Subject: High torque steering servo for our 1:8 and 1:10 cars

Hello all,

Our racing customers want a strong, quick servo for the steering of 1:8 and 1:10 radio-controlled cars. We expect to sell 20,000 a year. It is a premium product: performance comes first, though the price still has to stand beside its rivals.

At 7.4 V it should give 1.94 N m at stall and turn 60 degrees in 0.09 s. Stalls last seconds; 0.5 N m must hold without end. We need 90 degrees each way, and no more than 1 degree of free play at the arm when new. Supply is 6.0 to 8.4 V from an ordinary receiver, through the usual three-way plug for 0.64 mm pins at 2.54 mm pitch.

It hangs between two mounting blocks, 42 mm apart and 15 mm deep, with 21.5 mm of width for the body. Four M3 screws with washers hold it, on 49 x 10 mm. There is 31 mm free below the mounting face, and 19 mm above it to the top of the arm. Mass: 80 g at most.

The output needs the common 23-tooth, 5.9 mm spline with an M3 thread, because drivers fit their own arms. Supply one arm with it. Our link's ball stud screws into a 1.5 mm hole 18.5 mm from the axis; some drivers move it in to 13 or 7.5 mm.

Expect dust, grit and damp grass, but not running under water. The cars have their own servo savers. Racers must be able to change worn drive parts on the bench with a screwdriver.

We assemble here, and have moulding, machining, gear cutting and board assembly. Our suppliers do castings, stampings, springs, extrusions, sintered and metal-moulded parts, rubber, heat treatment and plating.

Regards,
Product management

**Design reasoning**

**What the steering link asks**

At 18.5 mm, 1.94 N m is 1,940 / 18.5 = 105 N on the link. It pulls sideways, high above the mounting, so the output bearings matter as much as the gears. Speed is 60 degrees in 0.09 s, or 111 rpm. Stall lasts seconds, but 0.5 N m lasts for ever, so the drive has a short load for strength and a long one for heat.

**A motor that can lose its heat**

A brushed motor is cheaper and needs a simpler board. Its winding turns inside an air gap, though, and its brushes wear. I take a brushless motor, 17.4 mm across and 18 mm long, with its winding in the can. At 7.4 V, with 1.5 ohm in the winding and 0.1 ohm in lead and bridge, it draws 7.4 / 1.6 = 4.6 A and gives 11.9 mN m. The winding then makes 4.6² x 1.5 = 32 W. At 1.2 A it gives 3.1 mN m and makes 2.2 W, which is the lasting load.

An all-nylon case would trap that heat. The middle of the case is therefore aluminium 6063, bored to hold the can. It is an extrusion, because motor ring, side bay and walls run straight through; only the ends, bore, screw holes, rebate and lead notch are machined. The two covers are moulded in PA6-GF30, which gives tabs, bosses and a bearing seat without machining.

**234 to 1 inside 21 mm**

The motor runs at about 26,200 rpm unloaded, so the ratio is near 234. Three stages would need 6.2 each. With an 11-tooth pinion of module 0.5, the last wheel would be 34 mm across, which the body's width forbids. Four stages of 5, 4.45, 3.5 and 3 keep every wheel below 17.2 mm.

Four stages in a row would need 9 + 9 + 9 + 11 = 38 mm between motor and output axes, and the case is 37.9 mm long inside. So the train folds back: gears 1 and 3 share a centre pin, and gear 2 turns above the motor. The first three meshes all have 9 mm centres. A second pin cannot pass through the motor's shaft, so a hood on the gear deck bridges the motor pinion and carries it. Gear 2 is domed and hollow to clear the hood.

**Teeth for a stall**

The tooth forces at stall are about 8, 33, 110 and 258 N, so the faces grow from 1 to 1.2, 2.4 and 4.2 mm. On the last three meshes I estimate flank stresses of 1,300 to 1,700 MPa. Both gears of each are case-hardened 16MnCr5. The first mesh, at 8 N, has a brass pinion on a heat-treated steel wheel; the brass's flank stress and wear are still to be worked out.

Wheels 1 to 3 are each pressed onto cropped teeth of their own pinions, so the joint cannot slip as a round press fit could. Backlash is 0.05 mm in the first three meshes. Less would cut the play, but moulded seats set the centres, and this amount bears centres that are 0.07 mm short. The last mesh, whose play reaches the arm undivided, has 0.03 mm: with 0.05 the arm would have 1.03 degrees of free play, just over the limit.

The output gear is one metal injection moulding with teeth, spline, stop lug and sensor socket. The lug stands where a hob would have to run out, and at this volume the mould replaces several operations. Its journals are ground after hardening. Torsion at the spline's root, 5.2 mm across round the M3 thread, is 1,940 / 24.5 = 79 MPa.

**Holding the output shaft**

Plain bushes would save money. At a friction of 0.1 they would take about 0.1 x (300 x 3 + 50 x 2.5) = 100 N mm, or 5% of the torque, and they wear into play. I use two ball bearings, 13.75 mm apart. At stall, with the link in the outer hole, pulling level with the arm's top face and the worst way for each bearing:

- upper: (105 x 23.1 + 250 x 6.9) / 13.75 = 302 N, against a static rating of at least 345 N
- lower: (105 x 9.35 + 250 x 6.85) / 13.75 = 196 N, against 255 N.

They are the narrow open sizes, 6 x 13 x 3.5 and 5 x 11 x 3. A 5 mm wide shielded bearing on top would use up the height of the seal and its lip. One O-ring above the upper bearing keeps grit out instead.

Outer rings are pressed into the plastic and the shaft slides in the inner rings. No pressing force passes through the balls, and the top case lifts off by hand.

**Keeping the deck in line**

Lower seats lie in the deck, upper ones in the top case. If the middle case located both, its errors would tilt the pins. The deck therefore floats by 0.2 mm in its rebate, and two keys and four ribs tie it to the top case. Six screws clamp it on small crush pips. At three of the pins' four ends a brass bush spreads the load in the nylon; the hood holds the fourth directly.

**Sensing, stops and wiring**

A bought potentiometer under the output gear reads the arm's own shaft, so the gears' play does not enter the reading. Its track covers 220 degrees. The lug meets blocks in the top case at 95 degrees each way, 5 beyond the travel. A stall there puts 250 N on 4.1 mm², about 61 MPa.

The main board lies flat in the bottom cover, soldered to the motor's three phase pins. A small board in the motor's rear carries three Hall switches and a thermistor. A shunt measures the current. The controller holds it to 4.6 A, and to 1.2 A after 2 s of stall or above 80 °C. The lead leaves through a rubber grommet. The potentiometer's wires are 35 mm long, so they can be soldered above the open case and then fold into the bay.

**Assembly and gear changes**

Motor, boards and lead go into the middle case from below as one group, followed by the cover. The deck, with lower bearing and potentiometer, comes from above, and two screws fix the motor to it. Gear 1 slides sideways under the hood. Then come the pins, gear 2, the output gear and gear 3, all greased. The top case closes the train, and six long screws from below hold the stack. Arm, washer and screw come last.

To change gears, take off the arm and the six screws and lift the top case. The bottom cover comes loose too, the price of using one set of screws.

**Check against the brief**

The stronger bearings, the thermal fuse and the seam gaskets asked for below are not yet in the model that follows; all hold up its release.

- Stall torque: 11.9 mN m x 234 x 0.7 = 1.95 N m against 1.94. Not shown, as the 0.7 for friction is an estimate, to be tested; if it is lower, the motor must be stronger. Full torque lasts 2 s; whether the buyer's stalls last longer is to be asked.
- Speed: 26,200 / 234 = 112 rpm, or 0.089 s unloaded, once at speed. Little margin; to be tested. A start from rest takes at least the 3 degrees of braking, and adds at least 3 / 667 = 0.0045 s: missed if the 0.09 s includes it, which the buyer must say; the motor must then be quicker.
- Lasting torque: 3.1 mN m x 234 x 0.7 = 0.51 N m against 0.5: not shown, on the same 0.7. The case's rise, estimated at 45 K, is to be tested.
- Travel: met. The stops leave 90 degrees each way. An ordinary receiver's usual pulses would ask for only about 60, so the controller stretches them to 90, in steps 90 / 60 = 1.5 times as coarse.
- Free play: 0.39 degrees in the teeth and about 0.5 in pins and journals, 0.89 in all, under the 1 allowed but not shown, as the 0.5 is an estimate. The last mesh's smaller backlash saves 0.02 / 8.25 rad = 0.14 degrees but bears centres only 0.04 mm short. Centres 0.02 mm long would give back 0.02 x 2 tan 20° / 8.25 rad = 0.10 degrees there and 0.05 in the other meshes, 1.04 in all; at 0.01 mm long it is 0.08, or 0.97 in all. The moulded seats must therefore keep the centres between 0.04 mm short and 0.01 mm long; to be tested. Damp swells the nylon by 0.1% or more, 0.01 mm on 11 mm, so the mould's sizes must allow for it.
- Link at 18.5 mm: not shown with the ball's centre 5 mm above the arm, where the upper bearing sees 340 N of its 345 on the estimated friction. At 13 mm it sees 376 N even level with the arm's top, above the 345 N it is sure to bear: missed at full stall. At 7.5 mm it sees 560 N and the lower one 300 N: missed at full stall. The low roof leaves no room for a wider upper bearing. Both bearings must be stronger, for at least 655 N above and 395 N below with the ball 5 mm up. A ball bearing for 655 N is 17 mm across and would leave 11 - 8.5 - 2 = 0.5 mm of nylon beside the centre pin's bush, so the upper one must be a needle bearing; the roof can rise by at most 19 - 16.6 = 2.4 mm for its length, and sizes, end thrust and play have to be worked out.
- Room: met. The body is 21 mm wide in 21.5, and the coves under the tabs reach 41.7 mm of 42. It takes 27.7 mm of 31 below the mounting face and 16.6 mm of 19 above. The lead's rubber sleeve stands out 5.9 mm below the blocks, so one block has to be fitted after the servo; if the cars don't allow that, which is to be asked, the lead must leave downwards through the bottom cover, into the 31 - 27.7 = 3.3 mm free there, as the 42 - 40.5 = 1.5 mm between the blocks is too little for a sleeve and the bend of a 1.3 mm lead.
- Mass: met, at about 72 g by estimate, of the 80 g allowed.
- Mounting, spline and plug: met, with holes on 49 x 10 mm, 23 teeth on 5.9 mm round an M3 thread, and three ways at 2.54 mm for 0.64 mm pins. Supply range: to be tested on the finished board.
- Grit and damp: to be tested. The shaft is sealed, but the case seams have no gasket. Both seams need one, still to be worked out.
- Bench repair: met for gears 1 to 3, the output gear and the centre pin. The outer pin can sit up to 0.02 mm tight in the hood and may need pliers. The motor's pinion and the bearings are pressed in place, and the motor is soldered to its board, so a screwdriver can't change them singly. Top case and deck are therefore sold with bearings, bushes and outer pin fitted, and the motor with pinion, boards, lead, grommet and potentiometer. These spares screw in, so the need is met for them too, but they are dearer.
- Cost: not costed; to be set against rivals' prices before release.

Two more weak spots: a long stall is safe only while the controller cuts the current, and with no clutch inside, blows are left to the car's servo saver. A thermal fuse on the motor must cut the supply without the controller; its rating and place have to be worked out, and a stall with the current limit disabled must show that it opens before the winding burns.

design.py (build123d, millimetres) builds the pieces and their assembly, and ends with product, the parts list, where each made piece names the folder of its shop programs. Its other words: bodies: what moves as one, the first standing still; joins: how the copies of a body hold; joints: a tree, each at 0 in the pose drawn; stops: copies that meet at the end of a range; couples: gears, screws, belts and cables; cables: drawn only; order: each copy with the way it comes from, and how far; show: about six seconds of the product at work; stands: false if it is held, hung or bolted down; mounted: what a wall, door or bench holds; yearly: how many are made in a year; spec: the ratings, loads, sizes and flows of such a product; drives: what moves each axis; tools: tool points with their payload; tolerances: datums, sizes and fits that matter, by piece. Part 1 of 2:

FILE: design.py
"""Standard-size brushless steering servo: 1.94 N m and 0.09 s per 60 degrees at 7.4 V."""

from math import acos, cos, degrees, pi, radians, sin, tan
from typing import NamedTuple

from build123d import *


UP = (Align.CENTER, Align.CENTER, Align.MIN)
DOWN = (Align.CENTER, Align.CENTER, Align.MAX)
DRAFT = 0.6
PRESS, STEEL_PRESS, PLASTIC_PRESS = 0.02, 0.005, 0.06  # on the diameter
SLIP, PLAY, MOULD_PLAY = 0.01, 0.05, 0.1
LEAD_IN, EDGE_BREAK = 0.3, 0.15

# Case
CASE_L, CASE_W, CASE_H, CASE_R = 40.5, 21, 38, 1.3
COVER_H, MIDDLE_H = 3.5, 19.2
SEAM = COVER_H + MIDDLE_H
WALL = 1.3
ROOM_L, ROOM_W = CASE_L - 2 * WALL, CASE_W - 2 * WALL
SCREW_INSET, MID_SCREW_X = 2, 3.2
SCREW_X, SCREW_Y = CASE_L / 2 - SCREW_INSET, CASE_W / 2 - SCREW_INSET
SCREWS = [(x, side * SCREW_Y) for x in (-SCREW_X, MID_SCREW_X, SCREW_X) for side in (-1, 1)]
SCREW_HEAD_D, SCREW_HEAD_H = 3.2, 1.2
SCREW_D, SCREW_L, SCREW_CLEAR_D, SCREW_PILOT_D = 1.7, 26, 2, 1.5


class Gear(NamedTuple):
    """A spur gear with 20 degree involute teeth."""

    module: float
    teeth: int
    shift: float
    backlash: float
    topping: float = 0

    @property
    def pitch_r(self):
        return self.module * self.teeth / 2

    @property
    def tip_r(self):
        return self.pitch_r + self.module * (1 + self.shift - self.topping)

    @property
    def root_r(self):
        return self.pitch_r - self.module * (1.25 - self.shift)

    @property
    def foot_r(self):
        """Where the root's rounding meets the flank."""
        return max(self.pitch_r * cos(PRESSURE), self.root_r + 0.3 * self.module)

    @property
    def stub_r(self):
        """A pinion's teeth are cropped to this radius where its wheel is pressed on."""
        return round(self.pitch_r + 0.4 * self.module, 1)

    def half_angle(self, r):
        """Degrees from the middle of a tooth to its flank at radius r."""
        thick = self.module * (pi / 2 + 2 * self.shift * tan(PRESSURE)) - self.backlash
        roll = acos(min(1, self.pitch_r * cos(PRESSURE) / r))
        return degrees(thick / (2 * self.pitch_r) + tan(PRESSURE) - PRESSURE - tan(roll) + roll)


def stage(module, pinion, wheel, closer=0):
    return Gear(module, pinion, SHIFT, PINION_THINNING, TOPPING), Gear(module, wheel, -SHIFT, BACKLASH - closer - PINION_THINNING)


# Gear train, 5 x 4.45 x 3.5 x 3 = 234 : 1
# At stall the flanks of the last three meshes carry 1,340, 1,630 and 1,630 MPa, so both gears of each are case-hardened.
PRESSURE, SHIFT, TOPPING = radians(20), 0.4, 0.1  # topping leaves the pinions' tips a land of 0.4 x the module
BACKLASH, PINION_THINNING = 0.05, 0.02  # the first three meshes bear centres that are 0.07 short
MOTOR_PINION, WHEEL_1 = stage(0.3, 10, 50)
PINION_1, WHEEL_2 = stage(0.3, 11, 49)
PINION_2, WHEEL_3 = stage(0.4, 10, 35)
PINION_3, OUTPUT = stage(0.5, 11, 33, closer=0.02)  # for less play at the arm; it bears centres that are 0.04 short
FACE_1, FACE_2, FACE_3, FACE_4 = 1, 1.2, 2.4, 4.2
TIP_CLEAR, GEAR_GAP = 0.3, 0.3
OUTPUT_X = 9.5
CENTRE_X = OUTPUT_X - OUTPUT.pitch_r - PINION_3.pitch_r
MOTOR_X = CENTRE_X - WHEEL_1.pitch_r - MOTOR_PINION.pitch_r
TRAVEL, OVERRUN = 90, 5  # the controller's limit, and the way from there to a stop; braking from full speed takes 3 degrees

# Pins, bushes and bearings
PIN_D, CENTRE_PIN_L, OUTER_PIN_L = 1.99, 13.9, 10
PIN_BORE = 2  # the pins sit snug in their seats, and the pinions run on them in grease
PINION_BORE = 2.01  # reamed before hardening, which moves it by 0.002; no wheel grinds so small a bore
BUSH_SEAT_D, BUSH_L = 4, 2.4
BUSH_D = BUSH_SEAT_D + 2 * PRESS  # over the knurl
BUSH_SEAT_BAND, PIN_SEAT_BAND, MOTOR_SEAT_BAND, BEARING_SEAT_BAND = [-0.05, 0.02], [-0.03, 0.035], [-0.04, 0.04], [-0.06, 0.05]  # moulded bores: under, over
FLANGE_D, FLANGE_T = 5, 0.4
# The bearings stand 13.8 apart. At stall, with the link in the outer hole and pulling the worst way, the upper one carries 300 N
# of its static 345 or more, and the lower one 200 N of 255. The outer rings are pressed in; the shaft slides in the inner rings.
UPPER_BEARING, LOWER_BEARING = (6, 13, 3.5), (5, 11, 3)  # 618/6 and 618/5, the narrow open sizes of ISO 15: bore, outside, width
RING_T, RING_RELIEF = 0.8, 0.15
JOURNAL_D, LOWER_JOURNAL_D = UPPER_BEARING[0] - SLIP, LOWER_BEARING[0] - SLIP
SEAL_CORD, SEAL_BORE, SEAL_ROOM, LIP_BORE = 0.7, 7.05, 0.9, 6.3  # the O-ring keeps grit out of the upper bearing; the case is not watertight
STOP_HALF_ANGLE, STOP_R, STOP_BACK = 12, 5, 135  # a lug on the output gear meets a block with 4 mm2 of face: 250 N at stall
STOP_ANGLE = TRAVEL + OVERRUN + STOP_HALF_ANGLE

# Levels in the gearbox, above the seam
DECK_T = 1.2
REBATE_H = DECK_T + MOULD_PLAY
DECK_BUSH_L = FLANGE_T + DECK_T - PLAY
PINION_1_Z = FLANGE_T + PLAY
WHEEL_1_Z = PINION_1_Z + PLAY
WHEEL_2_Z = WHEEL_1_Z + FACE_1 + GEAR_GAP
OUTPUT_Z = WHEEL_2_Z + FACE_2 + GEAR_GAP
PINION_3_Z = OUTPUT_Z
DOME_Z = OUTPUT_Z + FACE_4
WHEEL_3_Z = DOME_Z + GEAR_GAP
TRAIN_TOP = WHEEL_3_Z + FACE_3 + 2 * PLAY
TOP_BUSH_Z = TRAIN_TOP + MOULD_PLAY
UPPER_BEARING_Z = WHEEL_3_Z + FACE_3 + GEAR_GAP
SEAL_Z = UPPER_BEARING_Z + UPPER_BEARING[2]
LOWER_BEARING_Z = -LOWER_BEARING[2]
POT_Z = LOWER_BEARING_Z - RING_RELIEF - DECK_T
OUTER_PIN_Z = CENTRE_PIN_L - REBATE_H - OUTER_PIN_L
HOOD_TOP = 5.2
PINION_2_Z = HOOD_TOP + MOULD_PLAY
PINION_1_L, PINION_1_STUB = PINION_3_Z - PLAY - PINION_1_Z, FACE_1 + PLAY
PINION_2_L, PINION_2_STUB = TRAIN_TOP - PINION_2_Z, DOME_Z - PINION_2_Z
PINION_3_L, PINION_3_STUB = TRAIN_TOP - PINION_3_Z, TRAIN_TOP - WHEEL_3_Z
MOTOR_PINION_Z, MOTOR_PINION_L = -0.2, 1.8
MOUTH_ANGLE = 120
DOME_D, DOME_H, DOME_EDGE = 9.4, DOME_Z - WHEEL_2_Z, 0.8
HOLLOW_D, HOLLOW_H = 7.2, PINION_2_Z + PLAY - WHEEL_2_Z

# Top case; its heights count from the seam
TAB_L, TAB_T, TAB_R, TAB_TOP, COVE_R = 54.5, 2.5, 0.8, 7.5, 1
MOUNT_X, MOUNT_Y, MOUNT_D, MOUNT_SLOT = 49, 10, 5, 3.2  # standard servo mount
GUSSET_T, GUSSET_TIP = 1, 8.4
PLINTH_W, PLINTH_TOP = 20.65, 8.7
CREST_X, CREST_W, CREST_DRAFT = -19.9, 19.2, 3
SHOULDER_TOP, SLOPE_X, ROOF_X, ROOF_TOP = 10.3, -16, -13.2, 13.7
TOWER_D, TOWER_DRAFT = 20.9, 1.5
TOWER_NOTCHES, NOTCH_DEPTH = [(6.7, 6.6), (8.7, 4)], 2.7  # each notch's corner, from the output
CONE_D, CONE_TOP_D, CONE_TOP = 17.2, 13.6, CASE_H - SEAM
ROOF_RIBS, ROOF_RIB_H, ROOF_RIB_SPAN, SPINE_W, CONE_FOOT_D = [(12.5, 13.5), (10.3, 11.4)], 0.35, 17, 4.2, 18  # each rib's radii about the output
EDGE_R, BLEND_R = 0.35, 0.15
CEILING, ROOF_T, LOFT_W = PLINTH_TOP - WALL, 1.4, 16.2
SCREW_BOSS_D, BUSH_BOSS_D, TIE_T = 3.5, 7, 1.2
KEY_X, KEY_W, KEY_Y, KEY_H = -6, 3, 8, 1.1
LABEL_L, LABEL_W, LABEL_R, LABEL_X, FOIL_T = 8.8, 17.4, 0.5, -8.5, 0.1

# Middle case
POST_D, DECK_LEDGE, REBATE_R, BAY_R = 4, 0.4, 1.1, 1
REBATE_L, REBATE_W = ROOM_L + 2 * DECK_LEDGE, ROOM_W + 2 * DECK_LEDGE
MOTOR_D, MOTOR_L, MOTOR_CORE_D = 17.4, 18, 17

# Deck
# It floats in the rebate, and the six screws clamp it on crush pips. The top case alone locates it: across by four ribs, lengthwise by two keys.
DECK_PLAY, DECK_NOTCH_D = 0.2, 2.3
PIP_D, PIP_R, PIP_CRUSH = 0.8, 1.6, 0.04
GATE_ROOM = 0.7  # between its gated end and the rebate's wall, for the gate's stub
HOOD_D, HOOD_BORE, HOOD_T = 6.4, 4.5, 1
CUP_D, BOSS_D = 13.6, 3.4
RIB_T, RIB_H, RIB_L, RIB_X = 1, 1.4, 7, (-12.5, 12)
MOTOR_SCREW_Y, MOTOR_SCREW_D, MOTOR_SCREW_L, MOTOR_SCREW_HOLE = 5.5, 1.6, 3, 2  # the holes let the motor turn 2 degrees each way
POT_SCREW_Y, POT_SCREW_D, POT_SCREW_L, POT_PILOT_D = 7.3, 1.7, 5, 1.5

# Bottom cover
RELIEF_D, RELIEF_H = 4, 1.4
RECESSES, RECESS_DEPTH, RECESS_H = [(-1.9, 0.3), (6.2, 15.3)], 1.3, 1.8
FLOOR_T, COVER_WALL = 0.8, 0.9
LUG_X, LUG_L, LUG_H, LUG_Y = 10.7, 7, 0.8, ROOM_W / 2 - 0.15
PAD_X, PAD_L, PAD_W, PAD_T = 14.5, 6, 10, 1  # foam, squeezed to 0.7 under the board's free end

# Motor: 3,700 rpm a volt and 1.5 ohm, so 4.6 A and 11.9 mN m stalled behind 0.1 ohm of lead and bridge
MOTOR_SHAFT_D, MOTOR_BOSS_D, MOTOR_BOSS_H, MOTOR_REAR_D, MOTOR_REAR_H = 1.5, 4.45, 0.8, 15.6, 3.8
MOTOR_FLAT, MOTOR_EDGE = 0.55, 0.5  # the flat counts from the shaft's axis
ROTOR_D, ROTOR_CORE_D, ROTOR_Z, ROTOR_L, POLES = 8, 5.6, 5.8, 9.4, 6
PHASE_X, PHASE_PITCH, PHASE_PIN_D = 6.5, 3, 0.8
PHASES = [(PHASE_X, k * PHASE_PITCH) for k in (-1, 0, 1)]

# Potentiometer
POT_D, POT_H, POT_EAR_T, POT_PILOT, POT_PILOT_H = 11, 4.5, 0.8, 4.4, 0.6
POT_SHAFT_D, POT_SHAFT_L, POT_FLAT, POT_FLAT_L, POT_SLIT = 3, 5.7, 1, 4.7, 0.5
POT_LUG_PITCH, POT_LUG_Y, POT_LUG_L = 1.6, -4.4, 2

# Boards
BOARD_T, BOARD_Z, BOARD_L, BOARD_W, BOARD_NOTCH_R = 0.8, 1.5, 36.9, 15.6, 3.3  # it clears the cover's walls by 0.5
HALL_D, HALL_FLAT = 15.4, 5.4
HEADER_X, HEADER_PITCH, HEADER_H, HEADER_PIN, PIN_TAIL = 3.2, 1.27, 1.5, 0.4, 0.3  # 1.27 mm pin header
HEADER_PINS = [(HEADER_X, (2.5 - k) * HEADER_PITCH) for k in range(6)]
HEADER_HOLE, PHASE_HOLE, LEAD_HOLE, POT_WIRE_HOLE = 0.75, 1.1, 1, 0.6
BOARD_TOP = BOARD_Z + BOARD_T
HALL_Z = BOARD_TOP + HEADER_H
LEAD_PADS = [(9.2, k * 2) for k in (1, 0, -1)]
POT_PADS = [(12.8 + k * POT_LUG_PITCH, -6.75) for k in (-1, 0, 1)]
LOOP_Y, LOOP_Z, LOOP_R = 5.6, 7.4, 2
SHEET_X, SHEET_L, SHEET_W, SHEET_R, SHEET_HOLE = -2.9, 6, 14.6, 1, 1.2
SHEET_HOLES = [(MOTOR_X + x - SHEET_X, y) for x, y in PHASES]

# Output shaft; its heights count from the wheel's underside
SPLINE_TEETH, SPLINE_D, SPLINE_ROOT_D, SPLINE_L = 23, 5.9, 5.2, 3.5  # 23-tooth servo spline
SHAFT_L, SHOULDER_D, SHOULDER_R, NECK_D = 16.1, 6.9, 0.3, 6
SHOULDER_H = UPPER_BEARING_Z - MOULD_PLAY - OUTPUT_Z  # the shaft floats by this play between the inner rings
SHAFT_FOOT = LOWER_BEARING_Z + MOULD_PLAY - OUTPUT_Z
WEB_T, HUB_R, RIM_R = 2.6, 4, 6
SOCKET_L, SOCKET_FLAT, FUNNEL_D = 4.6, POT_FLAT - 2 * PRESS, 3.8  # it squeezes the potentiometer's slit shaft, one way round only
CORE_PIN_D, LOWER_CORE_TOP, UPPER_CORE_Z = 1.9, 3, 6
THREAD_D, THREAD_PITCH, THREAD_DEPTH, TAP_DRILL_DEPTH = 3, 0.5, 6.6, 7.8

# Horn; its heights count from the arm's underside
HORN_L, HORN_W, HORN_T, HORN_Z, HORN_ANGLE = 43.5, 12, 2.5, 41.8, -60
LINK_RADII, LINK_D = (7.5, 13, 18.5), 1.5
HUB_D, HUB_L, HUB_RIBS, HUB_RIB_R, HUB_CRUSH = 9.2, 3.5, 24, 0.4, 0.09
COLLAR_D, COLLAR_H = 11.2, 3
WASHER_D, WASHER_T, WASHER_BORE = 7.2, 1.4, 3.2
HORN_SCREW_L, HORN_SCREW_HEAD_D = 8, 5.6

# Lead and plug
CORE_D, POT_WIRE_D = 1.3, 0.6
NOTCH_W, NOTCH_H, GROMMET_LIP, GROMMET_OUT = 5.7, 3, 0.9, 5.9
GROMMET_TAPER = 1
GROMMET_SQUEEZE, CORE_SQUEEZE = 0.35, 0.15
LEAD_Z = COVER_H + NOTCH_H / 2
COIL_X, COIL_Y, COIL_R, COIL_PITCH = 58.3, -9.4, 10.3, 1.6
PLUG_L, PLUG_T, PLUG_H, PLUG_PITCH = 13, 2.6, 7.9, 2.54  # three-way servo plug for 0.64 mm square pins
PLUG_GRIP_L, PLUG_GRIP_OUT, PLUG_WINDOW_X, PLUG_WINDOW_L, PLUG_LATCH_L = 4.4, 0.25, 6.2, 1.2, 3.2
CONTACT_W, CONTACT_X, CONTACT_L, CRIMP_L = 1.7, 0.9, 10.5, 2
PLUG_X, PLUG_Y, PLUG_Z = 51.6, -10.2, PLUG_H / 2 + PLUG_GRIP_OUT


def level(z):
    return Plane.XY.offset(z)


def polar(r, angle):
    return r * cos(radians(angle)), r * sin(radians(angle))


def edges_at(shape, z):
    return [edge for edge in shape.edges() if abs((edge @ 0).Z - z) + abs((edge @ 0.5).Z - z) < 1e-4]


def circles_at(shape, z, d):
    return [edge for edge in edges_at(shape, z) if edge.geom_type == GeomType.CIRCLE and abs(2 * edge.radius - d) < 0.1]


def gear_outline(gear, tip_r=None):
    """All teeth, the first on +x."""
    tip_r, pitch = tip_r or gear.tip_r, 360 / gear.teeth
    radii = [gear.foot_r + (tip_r - gear.foot_r) * share for share in (0, 0.45, 1)]
    rising = [polar(r, -gear.half_angle(r)) for r in radii]
    falling = [polar(r, gear.half_angle(r)) for r in reversed(radii)]
    with BuildLine(mode=Mode.PRIVATE) as tooth:
        ThreePointArc(*rising)
        ThreePointArc(rising[-1], polar(tip_r, 0), falling[0])
        ThreePointArc(*falling)
        ThreePointArc(falling[-1], polar(gear.root_r, pitch / 2), polar(gear.foot_r, pitch - gear.half_angle(gear.foot_r)))
    return Face(Wire([edge.rotate(Axis.Z, k * pitch) for k in range(gear.teeth) for edge in tooth.edges()]))


def socket_corners(pinion):
    """A wheel's broached hole, tight on the tips of its pinion's cropped teeth."""
    foot, tip = pinion.foot_r, pinion.stub_r - PRESS / 2
    root_angle = (pinion.half_angle(foot) + 180 / pinion.teeth) / 2
    flank = [(pinion.root_r + PLAY, root_angle), *[(r, pinion.half_angle(r)) for r in (foot, (foot + tip) / 2, tip)]]
    tooth = [*[(r, -angle) for r, angle in flank], (tip, 0), *reversed(flank)]
    return [polar(r, k * 360 / pinion.teeth + angle) for k in range(pinion.teeth) for r, angle in tooth]


def socket_mouth(pinion):
    """The diameter of that hole's countersink."""
    return 2 * pinion.stub_r + EDGE_BREAK


def spline_corners(more=0, turn=0):
    tooth = [(SPLINE_D, -0.1), (SPLINE_D, 0.1), (SPLINE_ROOT_D, 0.42), (SPLINE_ROOT_D, 0.58)]
    return [polar((d + more) / 2, turn + (k + share) * 360 / SPLINE_TEETH) for k in range(SPLINE_TEETH) for d, share in tooth]


def flatted(d, flat):
    """A circle with a flat on +x."""
    with BuildSketch(mode=Mode.PRIVATE) as plan:
        Circle(d / 2)
        with Locations((flat, 0)):
            Rectangle(d, d, align=(Align.MIN, Align.CENTER), mode=Mode.SUBTRACT)
    return plan.face()


def clear_of_screws(length, width, post_r, corner_r):
    """A rectangle that goes round the six case screws."""
    with BuildSketch(mode=Mode.PRIVATE) as plan:
        Rectangle(length, width)
        with Locations(*SCREWS):
            Circle(post_r, mode=Mode.SUBTRACT)
        fillet(plan.vertices(), corner_r)
    return plan.face()


def rebate_outline(play=0):
    with BuildSketch(mode=Mode.PRIVATE) as plan:
        RectangleRounded(REBATE_L - 2 * play, REBATE_W - 2 * play, max(REBATE_R - play, MOULD_PLAY))
    return plan.face()


def screw_notches(d):
    """Round about each case screw, and open to the side or the corner."""
    with BuildSketch(mode=Mode.PRIVATE) as plan:
        for x, y in SCREWS:
            out_x = 0 if x == MID_SCREW_X else x / SCREW_X * d
            with Locations((x + out_x / 2, y + y / SCREW_Y * d / 2)):
                RectangleRounded(d + abs(out_x), 2 * d, d / 2 - 0.1)
    return plan.sketch


def sector(inner_r, outer_r, start, end):
    with BuildSketch(mode=Mode.PRIVATE) as plan:
        Circle(outer_r)
        Circle(inner_r, mode=Mode.SUBTRACT)
        Polygon((0, 0), polar(2 * outer_r, start), polar(2 * outer_r, end), align=None, mode=Mode.INTERSECT)
    return plan.face()


def bay_outline():
    """The extrusion's room for the potentiometer, beside the ring that holds the motor."""
    with BuildSketch(mode=Mode.PRIVATE) as bay:
        with Locations((MOTOR_X, 0)):
            Rectangle(ROOM_L / 2 - MOTOR_X, ROOM_W, align=(Align.MIN, Align.CENTER))
            Circle(MOTOR_D / 2 + WALL, mode=Mode.SUBTRACT)
        with Locations(*SCREWS):
            Circle(POST_D / 2, mode=Mode.SUBTRACT)
        fillet(bay.vertices(), BAY_R)
    return bay.face()


def top_case_skin():
    """The top case as seen from outside. Its mould parts under the blend of the tabs' top edge."""
    with BuildPart() as skin:
        with BuildSketch(level(TAB_TOP)):
            RectangleRounded(CASE_L, CASE_W, CASE_R)
        extrude(amount=-TAB_TOP, taper=DRAFT)
        with BuildSketch(level(TAB_TOP)):
            RectangleRounded(TAB_L, CASE_W, TAB_R)
        extrude(amount=-TAB_T, taper=DRAFT)
        with BuildSketch(level(TAB_TOP)):
            with GridLocations(MOUNT_X, MOUNT_Y, 2, 2):
                Circle(MOUNT_D / 2)
            with GridLocations(TAB_L, MOUNT_Y, 2, 2):
                Rectangle(TAB_L - MOUNT_X, MOUNT_SLOT)
        extrude(amount=-TAB_T, mode=Mode.SUBTRACT)
        fillet(edges_at(skin.part, TAB_TOP), BLEND_R)
        chamfer(edges_at(skin.part, 0), EDGE_BREAK)
        with BuildSketch(level(TAB_TOP)):
            RectangleRounded(CASE_L, PLINTH_W, EDGE_R)
        extrude(amount=PLINTH_TOP - TAB_TOP, taper=CREST_DRAFT)
        fillet(edges_at(skin.part, PLINTH_TOP), BLEND_R)

        # Coves at the roots of the tabs, below and above
        for r, z, way, width in ((COVE_R, TAB_TOP - TAB_T, -1, CASE_W - CASE_R), (EDGE_R * 2, TAB_TOP, 1, PLINTH_W - 2 * EDGE_R)):
            with BuildSketch(Plane.XZ):
                with Locations((0, z + way * r / 2)):
                    Rectangle(CASE_L + 1.4 * r, r)
                with Locations((0, z + way * 0.95 * r)):
                    with GridLocations(CASE_L + 1.8 * r, 0, 2, 1):
                        Circle(r, mode=Mode.SUBTRACT)
            extrude(amount=width / 2, both=True)

        # Crest over the gears: shoulder, slope and roof
        with BuildPart() as crest:
            with BuildSketch(level(TAB_TOP)):
                with Locations((CREST_X, 0)):
                    Rectangle(OUTPUT_X - CREST_X, CREST_W, align=(Align.MIN, Align.CENTER))
            extrude(amount=ROOF_TOP - TAB_TOP, taper=CREST_DRAFT)
            with BuildSketch(Plane.XZ):
                Polygon((CREST_X, SHOULDER_TOP), (SLOPE_X, SHOULDER_TOP), (ROOF_X, ROOF_TOP), (CREST_X, ROOF_TOP), align=None)
            extrude(amount=CASE_W, both=True, mode=Mode.SUBTRACT)
            with BuildSketch(level(TAB_TOP)):
                with Locations((OUTPUT_X, 0)):
                    Circle(TOWER_D / 2)
            extrude(amount=ROOF_TOP - TAB_TOP, taper=TOWER_DRAFT)
            outer = [edge for edge in crest.edges() if edge.center().Z > TAB_TOP + 0.1]
            fillet([edge for edge in outer if edge.center().X < 0 or edge.center().Z > ROOF_TOP - 0.1], EDGE_R)

        # Cone on a low foot, and two curved ribs that a spine ties to it over the centre pin
        with BuildSketch(level(ROOF_TOP)):
            with Locations((OUTPUT_X, 0)):
                for inner_r, outer_r in ROOF_RIBS:
                    Circle(outer_r)
                    Circle(inner_r, mode=Mode.SUBTRACT)
                Rectangle(sum(ROOF_RIBS[0]), SPINE_W)
                Rectangle(CASE_L, ROOF_RIB_SPAN, align=(Align.MAX, Align.CENTER), mode=Mode.INTERSECT)
                Circle(CONE_FOOT_D / 2)
        extrude(amount=ROOF_RIB_H)
        fillet(edges_at(skin.part, ROOF_TOP + ROOF_RIB_H), BLEND_R)
        with Locations((OUTPUT_X, 0, ROOF_TOP + ROOF_RIB_H)):
            Cone(CONE_D / 2, CONE_TOP_D / 2, CONE_TOP - ROOF_TOP - ROOF_RIB_H, align=UP)
        for x, y in TOWER_NOTCHES:
            for side in (-1, 1):
                with BuildSketch(level(ROOF_TOP)):
                    with Locations((OUTPUT_X + x + 2, side * (y + 2))):
                        Rectangle(4, 4)
                extrude(amount=-NOTCH_DEPTH, taper=1, mode=Mode.SUBTRACT)

        for side in (-1, 1):
            with BuildPart() as gusset:
                with BuildSketch(Plane.XZ):
                    tip, root = side * (TAB_L / 2 - EDGE_R), side * (CASE_L / 2 - 1)
                    Polygon((tip, TAB_TOP), (tip, GUSSET_TIP), (root, SHOULDER_TOP - EDGE_R / 2), (root, TAB_TOP), align=None)
                extrude(amount=GUSSET_T / 2, both=True)
                fillet([edge for edge in gusset.edges() if edge.center().Z > TAB_TOP + 0.1 and abs(edge.center().X) > abs(root) + 0.1], BLEND_R)
    return skin.part


def make_top_case():
    seat_d, gear_r = UPPER_BEARING[1] - PLASTIC_PRESS, OUTPUT.tip_r + TIP_CLEAR
    ceiling, loft_x, lean = ROOF_TOP - ROOF_T, CREST_X + WALL + 0.2, tan(radians(DRAFT))
    with BuildPart() as room:
        with BuildSketch():
            RectangleRounded(ROOM_L, ROOM_W, 1)
        extrude(amount=CEILING, taper=DRAFT)
        with BuildPart():
            with BuildSketch():
                with Locations((loft_x, 0)):
                    Rectangle(OUTPUT_X - loft_x, LOFT_W, align=(Align.MIN, Align.CENTER))
            extrude(amount=ceiling, taper=DRAFT)
            with BuildSketch(Plane.XZ):
                Polygon((CREST_X, SHOULDER_TOP - WALL), (SLOPE_X + 0.6, SHOULDER_TOP - WALL), (ROOF_X + 0.6, ceiling), (CREST_X, ceiling), align=None)
            extrude(amount=CASE_W, both=True, mode=Mode.SUBTRACT)

        # Screw bosses, relieved round the gears, and the piers of the two keys
        with Locations(*SCREWS):
            Cone(SCREW_BOSS_D / 2, SCREW_BOSS_D / 2 + ceiling * lean, ceiling, align=UP, mode=Mode.SUBTRACT)
        for x, r, top in ((CENTRE_X, WHEEL_1.tip_r + TIP_CLEAR, WHEEL_2_Z), (OUTPUT_X, gear_r, UPPER_BEARING_Z)):
            with Locations((x, 0)):
                Cone(r + top * lean, r, top, align=UP)
        with BuildSketch():
            with Locations(*[(KEY_X, side * (KEY_Y + WALL)) for side in (-1, 1)]):
                Rectangle(KEY_W, 2 * WALL)
        extrude(amount=ceiling, taper=-DRAFT, mode=Mode.SUBTRACT)

        # Bosses of the bushes and the bearing, tied to each other, and two stop blocks that grow from roof and wall
        with BuildSketch(level(UPPER_BEARING_Z)):
            with Locations((CENTRE_X, 0), (MOTOR_X, 0)):
                Circle(BUSH_BOSS_D / 2)
            with Locations((OUTPUT_X, 0)):
                Circle(seat_d / 2 + WALL)
            Rectangle(ROOM_L, TIE_T)
        extrude(amount=ceiling - UPPER_BEARING_Z, mode=Mode.SUBTRACT)
        with BuildSketch(level(WHEEL_3_Z)):
            with Locations((OUTPUT_X, 0)):
                add(sector(seat_d / 2 + LEAD_IN + PLAY, CASE_W, STOP_ANGLE, STOP_BACK))
            mirror(about=Plane.XZ)
        extrude(amount=UPPER_BEARING_Z - WHEEL_3_Z, mode=Mode.SUBTRACT)
        with BuildSketch(level(UPPER_BEARING_Z)):
            with Locations((OUTPUT_X, 0)):
                add(sector(seat_d / 2, CASE_W, 90, STOP_BACK))
            mirror(about=Plane.XZ)
        extrude(amount=ceiling - UPPER_BEARING_Z, mode=Mode.SUBTRACT)

    with BuildPart() as case:
        add(top_case_skin())
        add(room.part, mode=Mode.SUBTRACT)

        # Keys that enter the deck
        with BuildSketch():
            with Locations(*[(KEY_X, side * (KEY_Y + WALL / 2)) for side in (-1, 1)]):
                Rectangle(KEY_W, WALL)
        extrude(amount=-KEY_H)
        chamfer(edges_at(case.part, -KEY_H), LEAD_IN)

        # The bearing stops on its outer ring, and shuts the O-ring in under a lip
        with Locations((OUTPUT_X, 0, UPPER_BEARING_Z)):
            Cylinder(seat_d / 2, UPPER_BEARING[2], align=UP, mode=Mode.SUBTRACT)
        with Locations((OUTPUT_X, 0, SEAL_Z)):
            Cylinder(seat_d / 2 - RING_T, RING_RELIEF, align=UP, mode=Mode.SUBTRACT)
            Cylinder(SEAL_BORE / 2, SEAL_ROOM, align=UP, mode=Mode.SUBTRACT)
            Cylinder(LIP_BORE / 2, CONE_TOP - SEAL_Z, align=UP, mode=Mode.SUBTRACT)
        chamfer(circles_at(case.part, UPPER_BEARING_Z, seat_d), LEAD_IN)
        chamfer(circles_at(case.part, SEAL_Z + RING_RELIEF, SEAL_BORE), EDGE_BREAK)
        with Locations((CENTRE_X, 0, TOP_BUSH_Z), (MOTOR_X, 0, TOP_BUSH_Z)):
            Cylinder(BUSH_SEAT_D / 2, BUSH_L, align=UP, mode=Mode.SUBTRACT)
        chamfer(circles_at(case.part, UPPER_BEARING_Z, BUSH_SEAT_D), LEAD_IN)
        with Locations(*SCREWS):
            Cone(SCREW_PILOT_D / 2, SCREW_PILOT_D / 2 - CEILING * lean, CEILING, align=UP, mode=Mode.SUBTRACT)
            Cone(SCREW_PILOT_D / 2 + EDGE_BREAK, SCREW_PILOT_D / 2 - EDGE_BREAK, 2 * LEAD_IN, align=UP, mode=Mode.SUBTRACT)
    return case.part


def make_middle_case():
    with BuildPart() as case:
        with BuildSketch():
            RectangleRounded(CASE_L, CASE_W, CASE_R)
            add(bay_outline(), mode=Mode.SUBTRACT)
            with Locations((MOTOR_X, 0)):
                Circle(MOTOR_D / 2, mode=Mode.SUBTRACT)
            with Locations(*SCREWS):
                Circle(SCREW_CLEAR_D / 2, mode=Mode.SUBTRACT)
        extrude(amount=MIDDLE_H)
        extrude(Pos(Z=MIDDLE_H) * rebate_outline(), amount=REBATE_H, dir=(0, 0, -1), mode=Mode.SUBTRACT)
        chamfer(case.faces().sort_by(Axis.Z)[-1].inner_wires()[0].edges() + circles_at(case.part, 0, MOTOR_D), LEAD_IN)
        with Locations((CASE_L / 2, 0)):
            Box(4 * WALL, NOTCH_W, NOTCH_H, align=UP, mode=Mode.SUBTRACT)
    return case.part


def bottom_cover_skin():
    with BuildPart() as skin:
        with BuildSketch(level(COVER_H)):
            RectangleRounded(CASE_L, CASE_W, CASE_R)
        extrude(amount=-COVER_H, taper=1)
        extrude(screw_notches(RELIEF_D), amount=RELIEF_H, mode=Mode.SUBTRACT)
        with BuildSketch():
            for start, end in RECESSES:
                with Locations(*[((start + end) / 2, side * CASE_W / 2) for side in (-1, 1)]):
                    Rectangle(end - start, 2 * RECESS_DEPTH)
        extrude(amount=RECESS_H, mode=Mode.SUBTRACT)
    return skin.part


def make_bottom_cover():
    ledge_y, ledge_x = CASE_W / 2 - RECESS_DEPTH - COVER_WALL, RECESSES[0][0] - COVER_WALL
    with BuildPart() as cover:
        add(bottom_cover_skin())
        with BuildSketch(level(FLOOR_T)):
            add(clear_of_screws(ROOM_L, ROOM_W, RELIEF_D / 2 + COVER_WALL, 0.5))
            for side in (-1, 1):
                with Locations(((ledge_x + SCREW_X) / 2, side * (ledge_y + 1))):
                    Rectangle(SCREW_X - ledge_x, 2, mode=Mode.SUBTRACT)
        extrude(amount=COVER_H - FLOOR_T, mode=Mode.SUBTRACT)
        fillet(edges_at(cover.part, FLOOR_T), EDGE_R)
        with BuildSketch(level(COVER_H)):  # lugs that enter the middle case
            with Locations(*[(LUG_X, side * (ledge_y + LUG_Y) / 2) for side in (-1, 1)]):
                Rectangle(LUG_L, LUG_Y - ledge_y)
        extrude(amount=LUG_H, taper=2)
        chamfer([edge for edge in edges_at(cover.part, COVER_H + LUG_H) if abs(edge.center().Y) > LUG_Y - MOULD_PLAY], LEAD_IN)
        with Locations(*SCREWS):
            Cylinder(SCREW_CLEAR_D / 2, COVER_H, align=UP, mode=Mode.SUBTRACT)
    return cover.part


def make_deck():
    mouth_x, seat_d = CENTRE_X - WHEEL_1.tip_r - GEAR_GAP, LOWER_BEARING[1] - PLASTIC_PRESS
    lean, rib_y = tan(radians(1)), ROOM_W / 2 - PLAY
    with BuildPart() as deck:
        extrude(rebate_outline(DECK_PLAY), amount=DECK_T, dir=(0, 0, -1))
        chamfer(edges_at(deck.part, -DECK_T), LEAD_IN)
        with BuildSketch():
            add(screw_notches(DECK_NOTCH_D))
            with Locations(*[(KEY_X, side * (KEY_Y - DECK_PLAY + WALL)) for side in (-1, 1)]):
                Rectangle(KEY_W + PLAY, 2 * WALL)
            with Locations((REBATE_L / 2, 0)):
                Rectangle(2 * GATE_ROOM, REBATE_W)
        extrude(amount=-DECK_T, mode=Mode.SUBTRACT)

        # A crush pip inboard of each case screw
        for x, y in SCREWS:
            inward = Vector(0 if x == MID_SCREW_X else -x / SCREW_X, -y / SCREW_Y).normalized()
            with Locations(Vector(x, y, -DECK_T) + inward * PIP_R):
                Cone(PIP_D / 2 - MOULD_PLAY, PIP_D / 2, REBATE_H - DECK_T + PIP_CRUSH, align=DOWN)

        # Hood over the motor pinion, open towards gear 1; it carries the outer pin
        with BuildSketch():
            with Locations((MOTOR_X, 0)):
                Circle(HOOD_D / 2)
            with Locations((mouth_x, 0)):
                Rectangle(HOOD_D, HOOD_D, align=(Align.MIN, Align.CENTER), mode=Mode.SUBTRACT)
        extrude(amount=WHEEL_2_Z + HOOD_T)
        with Locations((MOTOR_X, 0, WHEEL_2_Z)):
            Cone(HOOD_BORE / 2 - PLAY, HOOD_BORE / 2 - PLAY - (HOOD_TOP - WHEEL_2_Z) * lean, HOOD_TOP - WHEEL_2_Z, align=UP)
            Cylinder(HOOD_BORE / 2, WHEEL_2_Z + DECK_T, align=DOWN, mode=Mode.SUBTRACT)
        with Locations((MOTOR_X, 0, OUTER_PIN_Z)):
            Cylinder(PIN_BORE / 2, HOOD_TOP, align=UP, mode=Mode.SUBTRACT)
        chamfer(circles_at(deck.part, HOOD_TOP, PIN_BORE) + circles_at(deck.part, -DECK_T, HOOD_BORE), LEAD_IN)

        # Cup of the lower bearing, sunk so that its load lies in the plate, with the potentiometer's bosses at its sides
        ear_z = POT_Z - POT_H + POT_EAR_T
        with Locations((OUTPUT_X, 0, POT_Z)):
            Cone(CUP_D / 2, CUP_D / 2 - POT_Z * lean, -DECK_T - POT_Z, align=UP)
        with Locations(*[(OUTPUT_X, side * POT_SCREW_Y, ear_z) for side in (-1, 1)]):
            Cone(BOSS_D / 2 - MOULD_PLAY, BOSS_D / 2, -DECK_T - ear_z, align=UP)
            Cone(POT_PILOT_D / 2, POT_PILOT_D / 2 + ear_z * tan(radians(DRAFT)), -DECK_T - ear_z, align=UP, mode=Mode.SUBTRACT)
        with Locations((OUTPUT_X, 0)):
            Cylinder(seat_d / 2, LOWER_BEARING[2], align=DOWN, mode=Mode.SUBTRACT)
            Cylinder(seat_d / 2 - RING_T, LOWER_BEARING[2] + RING_RELIEF, align=DOWN, mode=Mode.SUBTRACT)
            Cylinder(POT_PILOT / 2, -POT_Z, align=DOWN, mode=Mode.SUBTRACT)

        # Seat of the centre pin's bush, and the motor's screw holes
        with Locations((CENTRE_X, 0)):
            Cylinder(BUSH_SEAT_D / 2, DECK_T, align=DOWN, mode=Mode.SUBTRACT)
        with Locations(*[(MOTOR_X, side * MOTOR_SCREW_Y) for side in (-1, 1)]):
            Cylinder(MOTOR_SCREW_HOLE / 2, DECK_T, align=DOWN, mode=Mode.SUBTRACT)
        chamfer(circles_at(deck.part, 0, seat_d) + circles_at(deck.part, POT_Z, POT_PILOT), LEAD_IN)
        chamfer(circles_at(deck.part, 0, BUSH_SEAT_D), EDGE_BREAK)

        # Ribs that locate the top case
        for x in RIB_X:
            with BuildSketch(Plane.YZ.offset(x)):
                Polygon((rib_y - RIB_T, 0), (rib_y, 0), (rib_y - RIB_H * lean, RIB_H - LEAD_IN), (rib_y - LEAD_IN, RIB_H), (rib_y - RIB_T + RIB_H * lean, RIB_H), align=None)
                mirror(about=Plane.YZ)
            extrude(amount=RIB_L / 2, both=True)
    return deck.part


def make_label():
    with BuildPart() as label:
        with BuildSketch():
            RectangleRounded(LABEL_L, LABEL_W, LABEL_R)
        extrude(amount=FOIL_T)
    return label.part


def make_insulating_sheet():  # keeps the board's shunt and switches off motor and case
    with BuildPart() as sheet:
        with BuildSketch():
            RectangleRounded(SHEET_L, SHEET_W, SHEET_R)
            with Locations(*SHEET_HOLES):
                Circle(SHEET_HOLE / 2, mode=Mode.SUBTRACT)
        extrude(amount=FOIL_T)
    return sheet.part


def make_board_pad():
    with BuildPart() as pad:
        with BuildSketch():
            RectangleRounded(PAD_L, PAD_W, SHEET_R)
        extrude(amount=PAD_T)
    return pad.part


def make_motor_pinion():
    with BuildPart() as pinion:
        with BuildSketch():
            add(gear_outline(MOTOR_PINION))
            add(flatted(MOTOR_SHAFT_D - STEEL_PRESS, MOTOR_FLAT), mode=Mode.SUBTRACT)
        extrude(amount=MOTOR_PINION_L)
    return pinion.part


def bore_mouth(gear):
    """A pinion's bore is chamfered as far as the wall under its teeth allows."""
    return min(PINION_BORE + 2 * LEAD_IN, 2 * (gear.root_r - 0.2))


def pinion_with_stub(gear, length, stub):
    """The stub, at z = 0, keeps the roots of the teeth, which drive the wheel."""
    with BuildPart() as pinion:
        extrude(gear_outline(gear), amount=length)
        with BuildSketch(Plane.XZ):
            Polygon((gear.stub_r - EDGE_BREAK, 0), (gear.tip_r + 1, 0), (gear.tip_r + 1, stub), (gear.stub_r, stub), (gear.stub_r, LEAD_IN), align=None)
        revolve(axis=Axis.Z, mode=Mode.SUBTRACT)
        with Locations((0, 0, length), Plane.YX):
            CounterSinkHole(PINION_BORE / 2, bore_mouth(gear) / 2, counter_sink_angle=90)
    return pinion.part


def make_pinion_1():
    return pinion_with_stub(PINION_1, PINION_1_L, PINION_1_STUB)


def make_pinion_2():
    return pinion_with_stub(PINION_2, PINION_2_L, PINION_2_STUB)


def make_pinion_3():
    return pinion_with_stub(PINION_3, PINION_3_L, PINION_3_STUB)


def flat_wheel(gear, face, pinion):
    """The pinion enters from above."""
    with BuildPart() as wheel:
        with BuildSketch():
            add(gear_outline(gear))
            Polygon(*socket_corners(pinion), align=None, mode=Mode.SUBTRACT)
        extrude(amount=face)
        with Locations((0, 0, face)):
            CounterSinkHole(PIN_D / 2, socket_mouth(pinion) / 2, counter_sink_angle=MOUTH_ANGLE)
    return wheel.part


def make_wheel_1():
    return flat_wheel(WHEEL_1, FACE_1, PINION_1)


def make_wheel_2():
    with BuildPart() as wheel:
        extrude(gear_outline(WHEEL_2), amount=FACE_2)
        Cylinder(DOME_D / 2, DOME_H, align=UP)
        chamfer(edges_at(wheel.part, DOME_H), DOME_EDGE)
        Cylinder(HOLLOW_D / 2, HOLLOW_H, align=UP, mode=Mode.SUBTRACT)
        with BuildSketch():
            Polygon(*socket_corners(PINION_2), align=None)
        extrude(amount=DOME_H, mode=Mode.SUBTRACT)
        with Locations((0, 0, DOME_H)):
            CounterSinkHole(PIN_D / 2, socket_mouth(PINION_2) / 2, counter_sink_angle=MOUTH_ANGLE)
    return wheel.part


def make_wheel_3():
    return flat_wheel(WHEEL_3, FACE_3, PINION_3)


def output_blank(stock=0):
    """The output gear as it is moulded, with its teeth, spline, stop lug and socket, and with tapered stock on its journals."""
    upper_r, lower_r, spline_z, lean = JOURNAL_D / 2 + stock, LOWER_JOURNAL_D / 2 + stock, SHAFT_L - SPLINE_L, tan(radians(DRAFT))
    with BuildPart() as gear:
        extrude(gear_outline(OUTPUT), amount=FACE_4)
        with BuildSketch(Plane.XZ):
            Polygon((HUB_R, 0), (RIM_R, 0), (RIM_R - LEAD_IN, FACE_4 - WEB_T), (HUB_R + LEAD_IN, FACE_4 - WEB_T), align=None)
        revolve(axis=Axis.Z, mode=Mode.SUBTRACT)
        with BuildSketch(Plane.XZ):
            Polygon((0, SHAFT_FOOT), (lower_r - LEAD_IN, SHAFT_FOOT), (lower_r, SHAFT_FOOT + LEAD_IN), (lower_r + stock, -OUTPUT_Z),
                    (NECK_D / 2 - OUTPUT_Z * lean, -OUTPUT_Z), (NECK_D / 2, 0), (SHOULDER_D / 2, 0), (SHOULDER_D / 2, FACE_4),
                    (SHOULDER_D / 2 - (SHOULDER_H - FACE_4) * lean, SHOULDER_H), (upper_r + stock, SHOULDER_H), (upper_r, spline_z - LEAD_IN),
                    (SPLINE_D / 2 + SLIP, spline_z), (0, spline_z), align=None)
        revolve(axis=Axis.Z)
        fillet(circles_at(gear.part, FACE_4, SHOULDER_D) + circles_at(gear.part, 0, NECK_D), SHOULDER_R)
        with BuildSketch(level(FACE_4)):
            add(sector(STOP_R, OUTPUT.tip_r, -STOP_HALF_ANGLE, STOP_HALF_ANGLE))
        extrude(amount=UPPER_BEARING_Z - GEAR_GAP - DOME_Z)
        with BuildPart():
            with BuildSketch(level(spline_z)):
                Polygon(*spline_corners(turn=HORN_ANGLE), align=None)
            extrude(amount=SPLINE_L)
            with Locations((0, 0, spline_z)):
                Cone(SPLINE_D / 2 - LEAD_IN + SPLINE_L, SPLINE_D / 2 - LEAD_IN, SPLINE_L, align=UP, mode=Mode.INTERSECT)

        # The potentiometer's socket with its funnel, and a cored hole from each end
        with BuildSketch(level(SHAFT_FOOT)):
            add(flatted(POT_SHAFT_D, SOCKET_FLAT))
        extrude(amount=SOCKET_L, mode=Mode.SUBTRACT)
        with Locations((0, 0, SHAFT_FOOT)):
            Cone(FUNNEL_D / 2, FUNNEL_D / 2 - 1.2, 1.2, align=UP, mode=Mode.SUBTRACT)
            Cone(CORE_PIN_D / 2, CORE_PIN_D / 2 - MOULD_PLAY, LOWER_CORE_TOP - SHAFT_FOOT, align=UP, mode=Mode.SUBTRACT)
        with Locations((0, 0, SHAFT_L)):
            Cone(CORE_PIN_D / 2, CORE_PIN_D / 2 + MOULD_PLAY, SHAFT_L - UPPER_CORE_Z, align=DOWN, mode=Mode.SUBTRACT)
    return gear.part


def make_output_gear():
    with BuildPart() as gear:
        add(output_blank())
        with Locations((0, 0, SHAFT_L)):
            Cylinder(THREAD_D / 2, THREAD_DEPTH, align=DOWN, mode=Mode.SUBTRACT)
            Cylinder((THREAD_D - THREAD_PITCH) / 2, TAP_DRILL_DEPTH, align=DOWN, mode=Mode.SUBTRACT)
    return gear.part


def gear_pin(length):
    with BuildPart() as pin:
        Cylinder(PIN_D / 2, length, align=UP)
        chamfer(pin.edges().filter_by(GeomType.CIRCLE), LEAD_IN)
    return pin.part


def make_centre_pin():
    return gear_pin(CENTRE_PIN_L)


def make_outer_pin():
    return gear_pin(OUTER_PIN_L)


def make_bush():
    with BuildPart() as bush:
        Cylinder(BUSH_D / 2, BUSH_L, align=UP)
        chamfer(edges_at(bush.part, BUSH_L), LEAD_IN)
        Cylinder(PIN_BORE / 2, BUSH_L, align=UP, mode=Mode.SUBTRACT)
        chamfer(circles_at(bush.part, 0, PIN_BORE), LEAD_IN)
    return bush.part


def make_deck_bush():
    """Its flange, at z = 0, stops on the deck and is the thrust face of gear 1."""
    with BuildPart() as bush:
        Cylinder(BUSH_D / 2, DECK_BUSH_L, align=UP)
        chamfer(edges_at(bush.part, DECK_BUSH_L), EDGE_BREAK)
        Cylinder(FLANGE_D / 2, FLANGE_T, align=UP)
        Cylinder(PIN_BORE / 2, DECK_BUSH_L, align=UP, mode=Mode.SUBTRACT)
        chamfer(circles_at(bush.part, 0, PIN_BORE), EDGE_BREAK)
    return bush.part


def horn_skin():
    with BuildPart() as skin:
        with BuildSketch():
            SlotOverall(HORN_L, HORN_W)
        extrude(amount=HORN_T, taper=1)
        fillet(edges_at(skin.part, HORN_T), EDGE_R)
        Cylinder((HUB_D + PRESS) / 2, HUB_L, align=DOWN)
        chamfer(edges_at(skin.part, -HUB_L), HUB_L - COLLAR_H - PLAY)
        with PolarLocations((HUB_D + HUB_CRUSH) / 2 - HUB_RIB_R, HUB_RIBS):  # crush ribs hold the collar
            Cylinder(HUB_RIB_R, COLLAR_H, align=DOWN)
    return skin.part


def make_horn():
    socket_top = SEAM + OUTPUT_Z + SHAFT_L - HORN_Z
    with BuildPart() as horn:
        add(horn_skin())
        with BuildSketch(level(socket_top)):
            Polygon(*spline_corners(-PRESS), align=None)
        extrude(amount=-HUB_L - socket_top, mode=Mode.SUBTRACT)
        with Locations((0, 0, -HUB_L)):  # lead-in
            Cone(JOURNAL_D / 2 + LEAD_IN, JOURNAL_D / 2 + LEAD_IN - 1, 1, align=UP, mode=Mode.SUBTRACT)
        with Locations((0, 0, HORN_T)):
            CounterBoreHole(WASHER_BORE / 2, (WASHER_D + MOULD_PLAY) / 2, WASHER_T)
        with Locations(*[(side * r, 0, HORN_T) for r in LINK_RADII for side in (-1, 1)]):
            Hole(LINK_D / 2)
    return horn.part


def make_collar():
    with BuildPart() as collar:
        Cylinder(COLLAR_D / 2, COLLAR_H, align=UP)
        Cylinder(HUB_D / 2, COLLAR_H, align=UP, mode=Mode.SUBTRACT)
        chamfer(circles_at(collar.part, COLLAR_H, COLLAR_D), EDGE_BREAK)
        chamfer(circles_at(collar.part, COLLAR_H, HUB_D), LEAD_IN)
    return collar.part


def make_horn_washer():
    with BuildPart() as washer:
        Cylinder(WASHER_D / 2, WASHER_T, align=UP)
        chamfer(edges_at(washer.part, WASHER_T), EDGE_BREAK)
        with Locations((0, 0, WASHER_T)):
            CounterSinkHole(WASHER_BORE / 2, HORN_SCREW_HEAD_D / 2, counter_sink_angle=90)
    return washer.part


def make_grommet():
    """Drawn free: case and cover squeeze its neck, and its slot grips the lead. Its origin lies on the lead's axis, in the end wall's outer face."""
    flange_w, flange_h = NOTCH_W + 2 * GROMMET_LIP, NOTCH_H + GROMMET_LIP
    with BuildPart() as grommet:
        with BuildSketch(Plane.YZ):
            Rectangle(NOTCH_W + GROMMET_SQUEEZE, NOTCH_H + GROMMET_SQUEEZE)
        extrude(amount=-WALL)
        for x in (0, -WALL - GROMMET_LIP):
            with BuildSketch(Plane.YZ.offset(x)):
                with Locations((0, GROMMET_LIP / 2)):
                    RectangleRounded(flange_w, flange_h, EDGE_R)
            extrude(amount=GROMMET_LIP)
        with BuildSketch(Plane.YZ):
            RectangleRounded(NOTCH_W, NOTCH_H, 2 * EDGE_R)
        extrude(amount=GROMMET_OUT, taper=GROMMET_TAPER)
        with BuildSketch(Plane.YZ):
            SlotOverall(3 * CORE_D - CORE_SQUEEZE, CORE_D - CORE_SQUEEZE)
        extrude(amount=GROMMET_OUT, both=True, mode=Mode.SUBTRACT)
    return grommet.part


def main_board_outline():
    return clear_of_screws(BOARD_L, BOARD_W, BOARD_NOTCH_R, 0.5)


def make_main_board():
    with BuildPart() as board:
        with BuildSketch():
            add(main_board_outline())
            with Locations((MOTOR_X, 0)):
                for places, d in ((PHASES, PHASE_HOLE), (HEADER_PINS, HEADER_HOLE)):
                    with Locations(*places):
                        Circle(d / 2, mode=Mode.SUBTRACT)
            for places, d in ((LEAD_PADS, LEAD_HOLE), (POT_PADS, POT_WIRE_HOLE)):
                with Locations(*places):
                    Circle(d / 2, mode=Mode.SUBTRACT)
        extrude(amount=BOARD_T)
    return board.part


def make_hall_board():
    with BuildPart() as board:
        with BuildSketch():
            add(flatted(HALL_D, HALL_FLAT))
            with Locations(*HEADER_PINS):
                Circle(HEADER_HOLE / 2, mode=Mode.SUBTRACT)
        extrude(amount=BOARD_T)
    return board.part


# Bought parts


def make_header():
    with BuildPart() as header:
        with Locations((HEADER_X, 0)):
            Box(2.1, len(HEADER_PINS) * HEADER_PITCH, HEADER_H, align=UP)
        with Locations(*[(x, y, HEADER_H / 2) for x, y in HEADER_PINS]):
            Box(HEADER_PIN, HEADER_PIN, HEADER_H + 2 * (BOARD_T + PIN_TAIL))
    return header.part

def make_motor_stator():  # can, winding, end plates and phase pins
    ledge = HALL_Z + BOARD_T - COVER_H
    with BuildPart() as stator:
        Cylinder(MOTOR_D / 2 - PRESS, MOTOR_L, align=UP)
        chamfer(edges_at(stator.part, MOTOR_L), MOTOR_EDGE)
        chamfer(edges_at(stator.part, 0), LEAD_IN)
        Cylinder(MOTOR_BOSS_D / 2, MOTOR_L + MOTOR_BOSS_H, align=UP)
        extrude(flatted(MOTOR_REAR_D, HALL_FLAT + 2 * PLAY), amount=ledge, mode=Mode.SUBTRACT)
        extrude(flatted(HALL_D - 1.4, HALL_FLAT - 0.5), amount=MOTOR_REAR_H, mode=Mode.SUBTRACT)
        with Locations((0, 0, ROTOR_Z - 0.5)):
            Cylinder(ROTOR_D / 2 + 0.25, ROTOR_L + 1, align=UP, mode=Mode.SUBTRACT)
        Cylinder(MOTOR_SHAFT_D / 2 + PRESS, 2 * MOTOR_L, align=UP, mode=Mode.SUBTRACT)
        with Locations(*[(0, side * MOTOR_SCREW_Y, MOTOR_L) for side in (-1, 1)]):
            Cylinder(MOTOR_SCREW_D / 2, MOTOR_SCREW_L, align=DOWN, mode=Mode.SUBTRACT)
        with Locations(*PHASES):
            Cylinder(PHASE_PIN_D / 2, COVER_H - BOARD_Z + PIN_TAIL, align=DOWN)
    return stator.part


def make_motor_rotor():  # shaft, core, six magnets, and the sensor magnet at the rear
    disc_t, pinion_z = 0.8, MOTOR_L + DECK_T + MOTOR_PINION_Z
    disc_z = MOTOR_REAR_H - 2 * PLAY - disc_t
    with BuildPart() as rotor:
        with BuildSketch(level(ROTOR_Z)):
            Circle(ROTOR_D / 2)
            with PolarLocations(ROTOR_D / 2, POLES):
                SlotOverall(ROTOR_D - ROTOR_CORE_D, 0.6, mode=Mode.SUBTRACT)
        extrude(amount=ROTOR_L)
        with Locations((0, 0, disc_z)):
            Cylinder(ROTOR_D / 2 + 0.5, disc_t, align=UP)
            Cylinder(MOTOR_SHAFT_D / 2, pinion_z - disc_z, align=UP)
        with BuildSketch(level(pinion_z)):
            add(flatted(MOTOR_SHAFT_D, MOTOR_FLAT))
        extrude(amount=MOTOR_PINION_L)
    return rotor.part


def make_pot_body():
    with BuildPart() as body:
        Cylinder(POT_D / 2, POT_H, align=DOWN)
        Cylinder((POT_PILOT - PLAY) / 2, POT_PILOT_H - PLAY, align=UP)
        with BuildSketch(level(-POT_H)):
            SlotCenterToCenter(2 * POT_SCREW_Y, BOSS_D, rotation=90)
            with GridLocations(0, 2 * POT_SCREW_Y, 1, 2):
                Circle(POT_SCREW_D / 2 + 0.1, mode=Mode.SUBTRACT)
        extrude(amount=POT_EAR_T)
        with Locations(*[(k * POT_LUG_PITCH, POT_LUG_Y, -POT_H) for k in (-1, 0, 1)]):
            Box(0.9, 0.3, POT_LUG_L, align=DOWN)
        with Locations((0, 0, 1 - POT_H)):
            Cylinder(POT_SHAFT_D / 2 + PRESS, 2 * POT_H, align=UP, mode=Mode.SUBTRACT)
            Cylinder(POT_D / 2 - 1, 1.2, align=UP, mode=Mode.SUBTRACT)
    return body.part


def make_pot_shaft():  # with its wiper disc; the flat faces the middle of the track
    foot = 1 + PLAY - POT_H
    with BuildPart() as shaft:
        with Locations((0, 0, foot)):
            Cylinder(POT_SHAFT_D / 2, POT_SHAFT_L - foot, align=UP)
            Cylinder(POT_D / 2 - 1.2, 1.1, align=UP)
        chamfer(edges_at(shaft.part, POT_SHAFT_L), LEAD_IN)
        with Locations((POT_FLAT + POT_SHAFT_D / 2, 0, POT_SHAFT_L)):
            Box(POT_SHAFT_D, POT_SHAFT_D, POT_FLAT_L, align=DOWN, mode=Mode.SUBTRACT)
        with Locations((-POT_SLIT / 2, 0, POT_SHAFT_L)):
            Box(POT_SLIT, 2 * POT_SHAFT_D, POT_SHAFT_D, align=DOWN, mode=Mode.SUBTRACT)
    return shaft.part


def bearing_ring(size, outer):
    bore, outside, width = size
    with BuildPart() as ring:
        if outer:
            Cylinder(outside / 2, width, align=UP)
            Cylinder(bore / 2 + RING_T + PRESS, width, align=UP, mode=Mode.SUBTRACT)
            with Locations((0, 0, 0), (0, 0, width)):
                Cylinder(outside / 2 - RING_T, 0.4, mode=Mode.SUBTRACT)
        else:
            Cylinder(bore / 2 + RING_T, width, align=UP)
            Cylinder(bore / 2, width, align=UP, mode=Mode.SUBTRACT)
    return ring.part


def make_o_ring():
    with BuildPart() as ring:
        Torus((UPPER_BEARING[0] + SEAL_CORD) / 2, SEAL_CORD / 2)
    return ring.part


def cross_recess(top, span):
    with BuildPart(mode=Mode.PRIVATE) as recess:
        with Locations((0, 0, top)):
            Box(span, span / 4, span, align=DOWN)
            Box(span / 4, span, span, align=DOWN)
            Box(span / 2.2, span / 2.2, span, rotation=(0, 0, 45), align=DOWN)
            Cone(span / 6, span / 2, span / 2, align=DOWN, mode=Mode.INTERSECT)
    return recess.part


def pan_screw(d, length, head_d, head_h):
    with BuildPart() as screw:
        Cylinder(head_d / 2, head_h, align=UP)
        fillet(edges_at(screw.part, head_h), head_h / 2)
        Cylinder(d / 2, length, align=DOWN)
        chamfer(edges_at(screw.part, -length), d / 8)
        add(cross_recess(head_h, head_d / 1.8), mode=Mode.SUBTRACT)
    return screw.part


def make_horn_screw():
    with BuildPart() as screw:
        Cylinder(THREAD_D / 2, HORN_SCREW_L, align=DOWN)
        chamfer(edges_at(screw.part, -HORN_SCREW_L), THREAD_D / 8)
        Cone(THREAD_D / 2, HORN_SCREW_HEAD_D / 2, (HORN_SCREW_HEAD_D - THREAD_D) / 2, align=DOWN)
        add(cross_recess(0, 3.2), mode=Mode.SUBTRACT)
    return screw.part


def make_plug_housing():
    """It stands on edge, its mouth at x = 0."""
    ways = [k * PLUG_PITCH for k in (-1, 0, 1)]
    along = (Align.MIN, Align.CENTER, Align.CENTER)
    with BuildPart() as plug:
        Box(PLUG_L, PLUG_T, PLUG_H, align=along)
        with Locations((PLUG_L - PLUG_GRIP_L, 0)):
            Box(PLUG_GRIP_L, PLUG_T + 2 * PLUG_GRIP_OUT, PLUG_H + 2 * PLUG_GRIP_OUT, align=along)
        chamfer(plug.edges().filter_by(Axis.X), EDGE_BREAK)
        with Locations(*[(0, 0, z) for z in ways]):
            Box(PLUG_L, 1, 1, align=along, mode=Mode.SUBTRACT)
        with Locations(*[(CONTACT_X, 0, z) for z in ways]):
            Box(PLUG_L, CONTACT_W + PLAY, CONTACT_W + PLAY, align=along, mode=Mode.SUBTRACT)
        with Locations(*[(PLUG_WINDOW_X, -PLUG_T / 2, z) for z in ways]):
            Box(PLUG_WINDOW_L, PLUG_T / 2, CONTACT_W, align=along, mode=Mode.SUBTRACT)
        with Locations(*[(PLUG_WINDOW_X, -PLUG_T / 2, side * PLUG_PITCH / 2) for side in (-1, 1)]):
            Box(PLUG_WINDOW_L + PLUG_LATCH_L, PLUG_T / 2, PLUG_PITCH - CONTACT_W + EDGE_BREAK, align=along, mode=Mode.SUBTRACT)
    return plug.part


def make_plug_contact():
    along = (Align.MIN, Align.CENTER, Align.CENTER)
    box_l = PLUG_WINDOW_X + PLUG_WINDOW_L - CONTACT_X
    with BuildPart() as contact:
        Box(box_l, CONTACT_W, CONTACT_W, align=along)
        with BuildSketch(Plane.YZ):
            Circle(CONTACT_W / 2 - PLAY)
        extrude(amount=CONTACT_L)
        Box(box_l - 0.4, 0.64, 0.64, align=along, mode=Mode.SUBTRACT)
        with BuildSketch(Plane.YZ.offset(CONTACT_L)):
            Circle(CORE_D / 2)
        extrude(amount=-CRIMP_L, mode=Mode.SUBTRACT)
    return contact.part
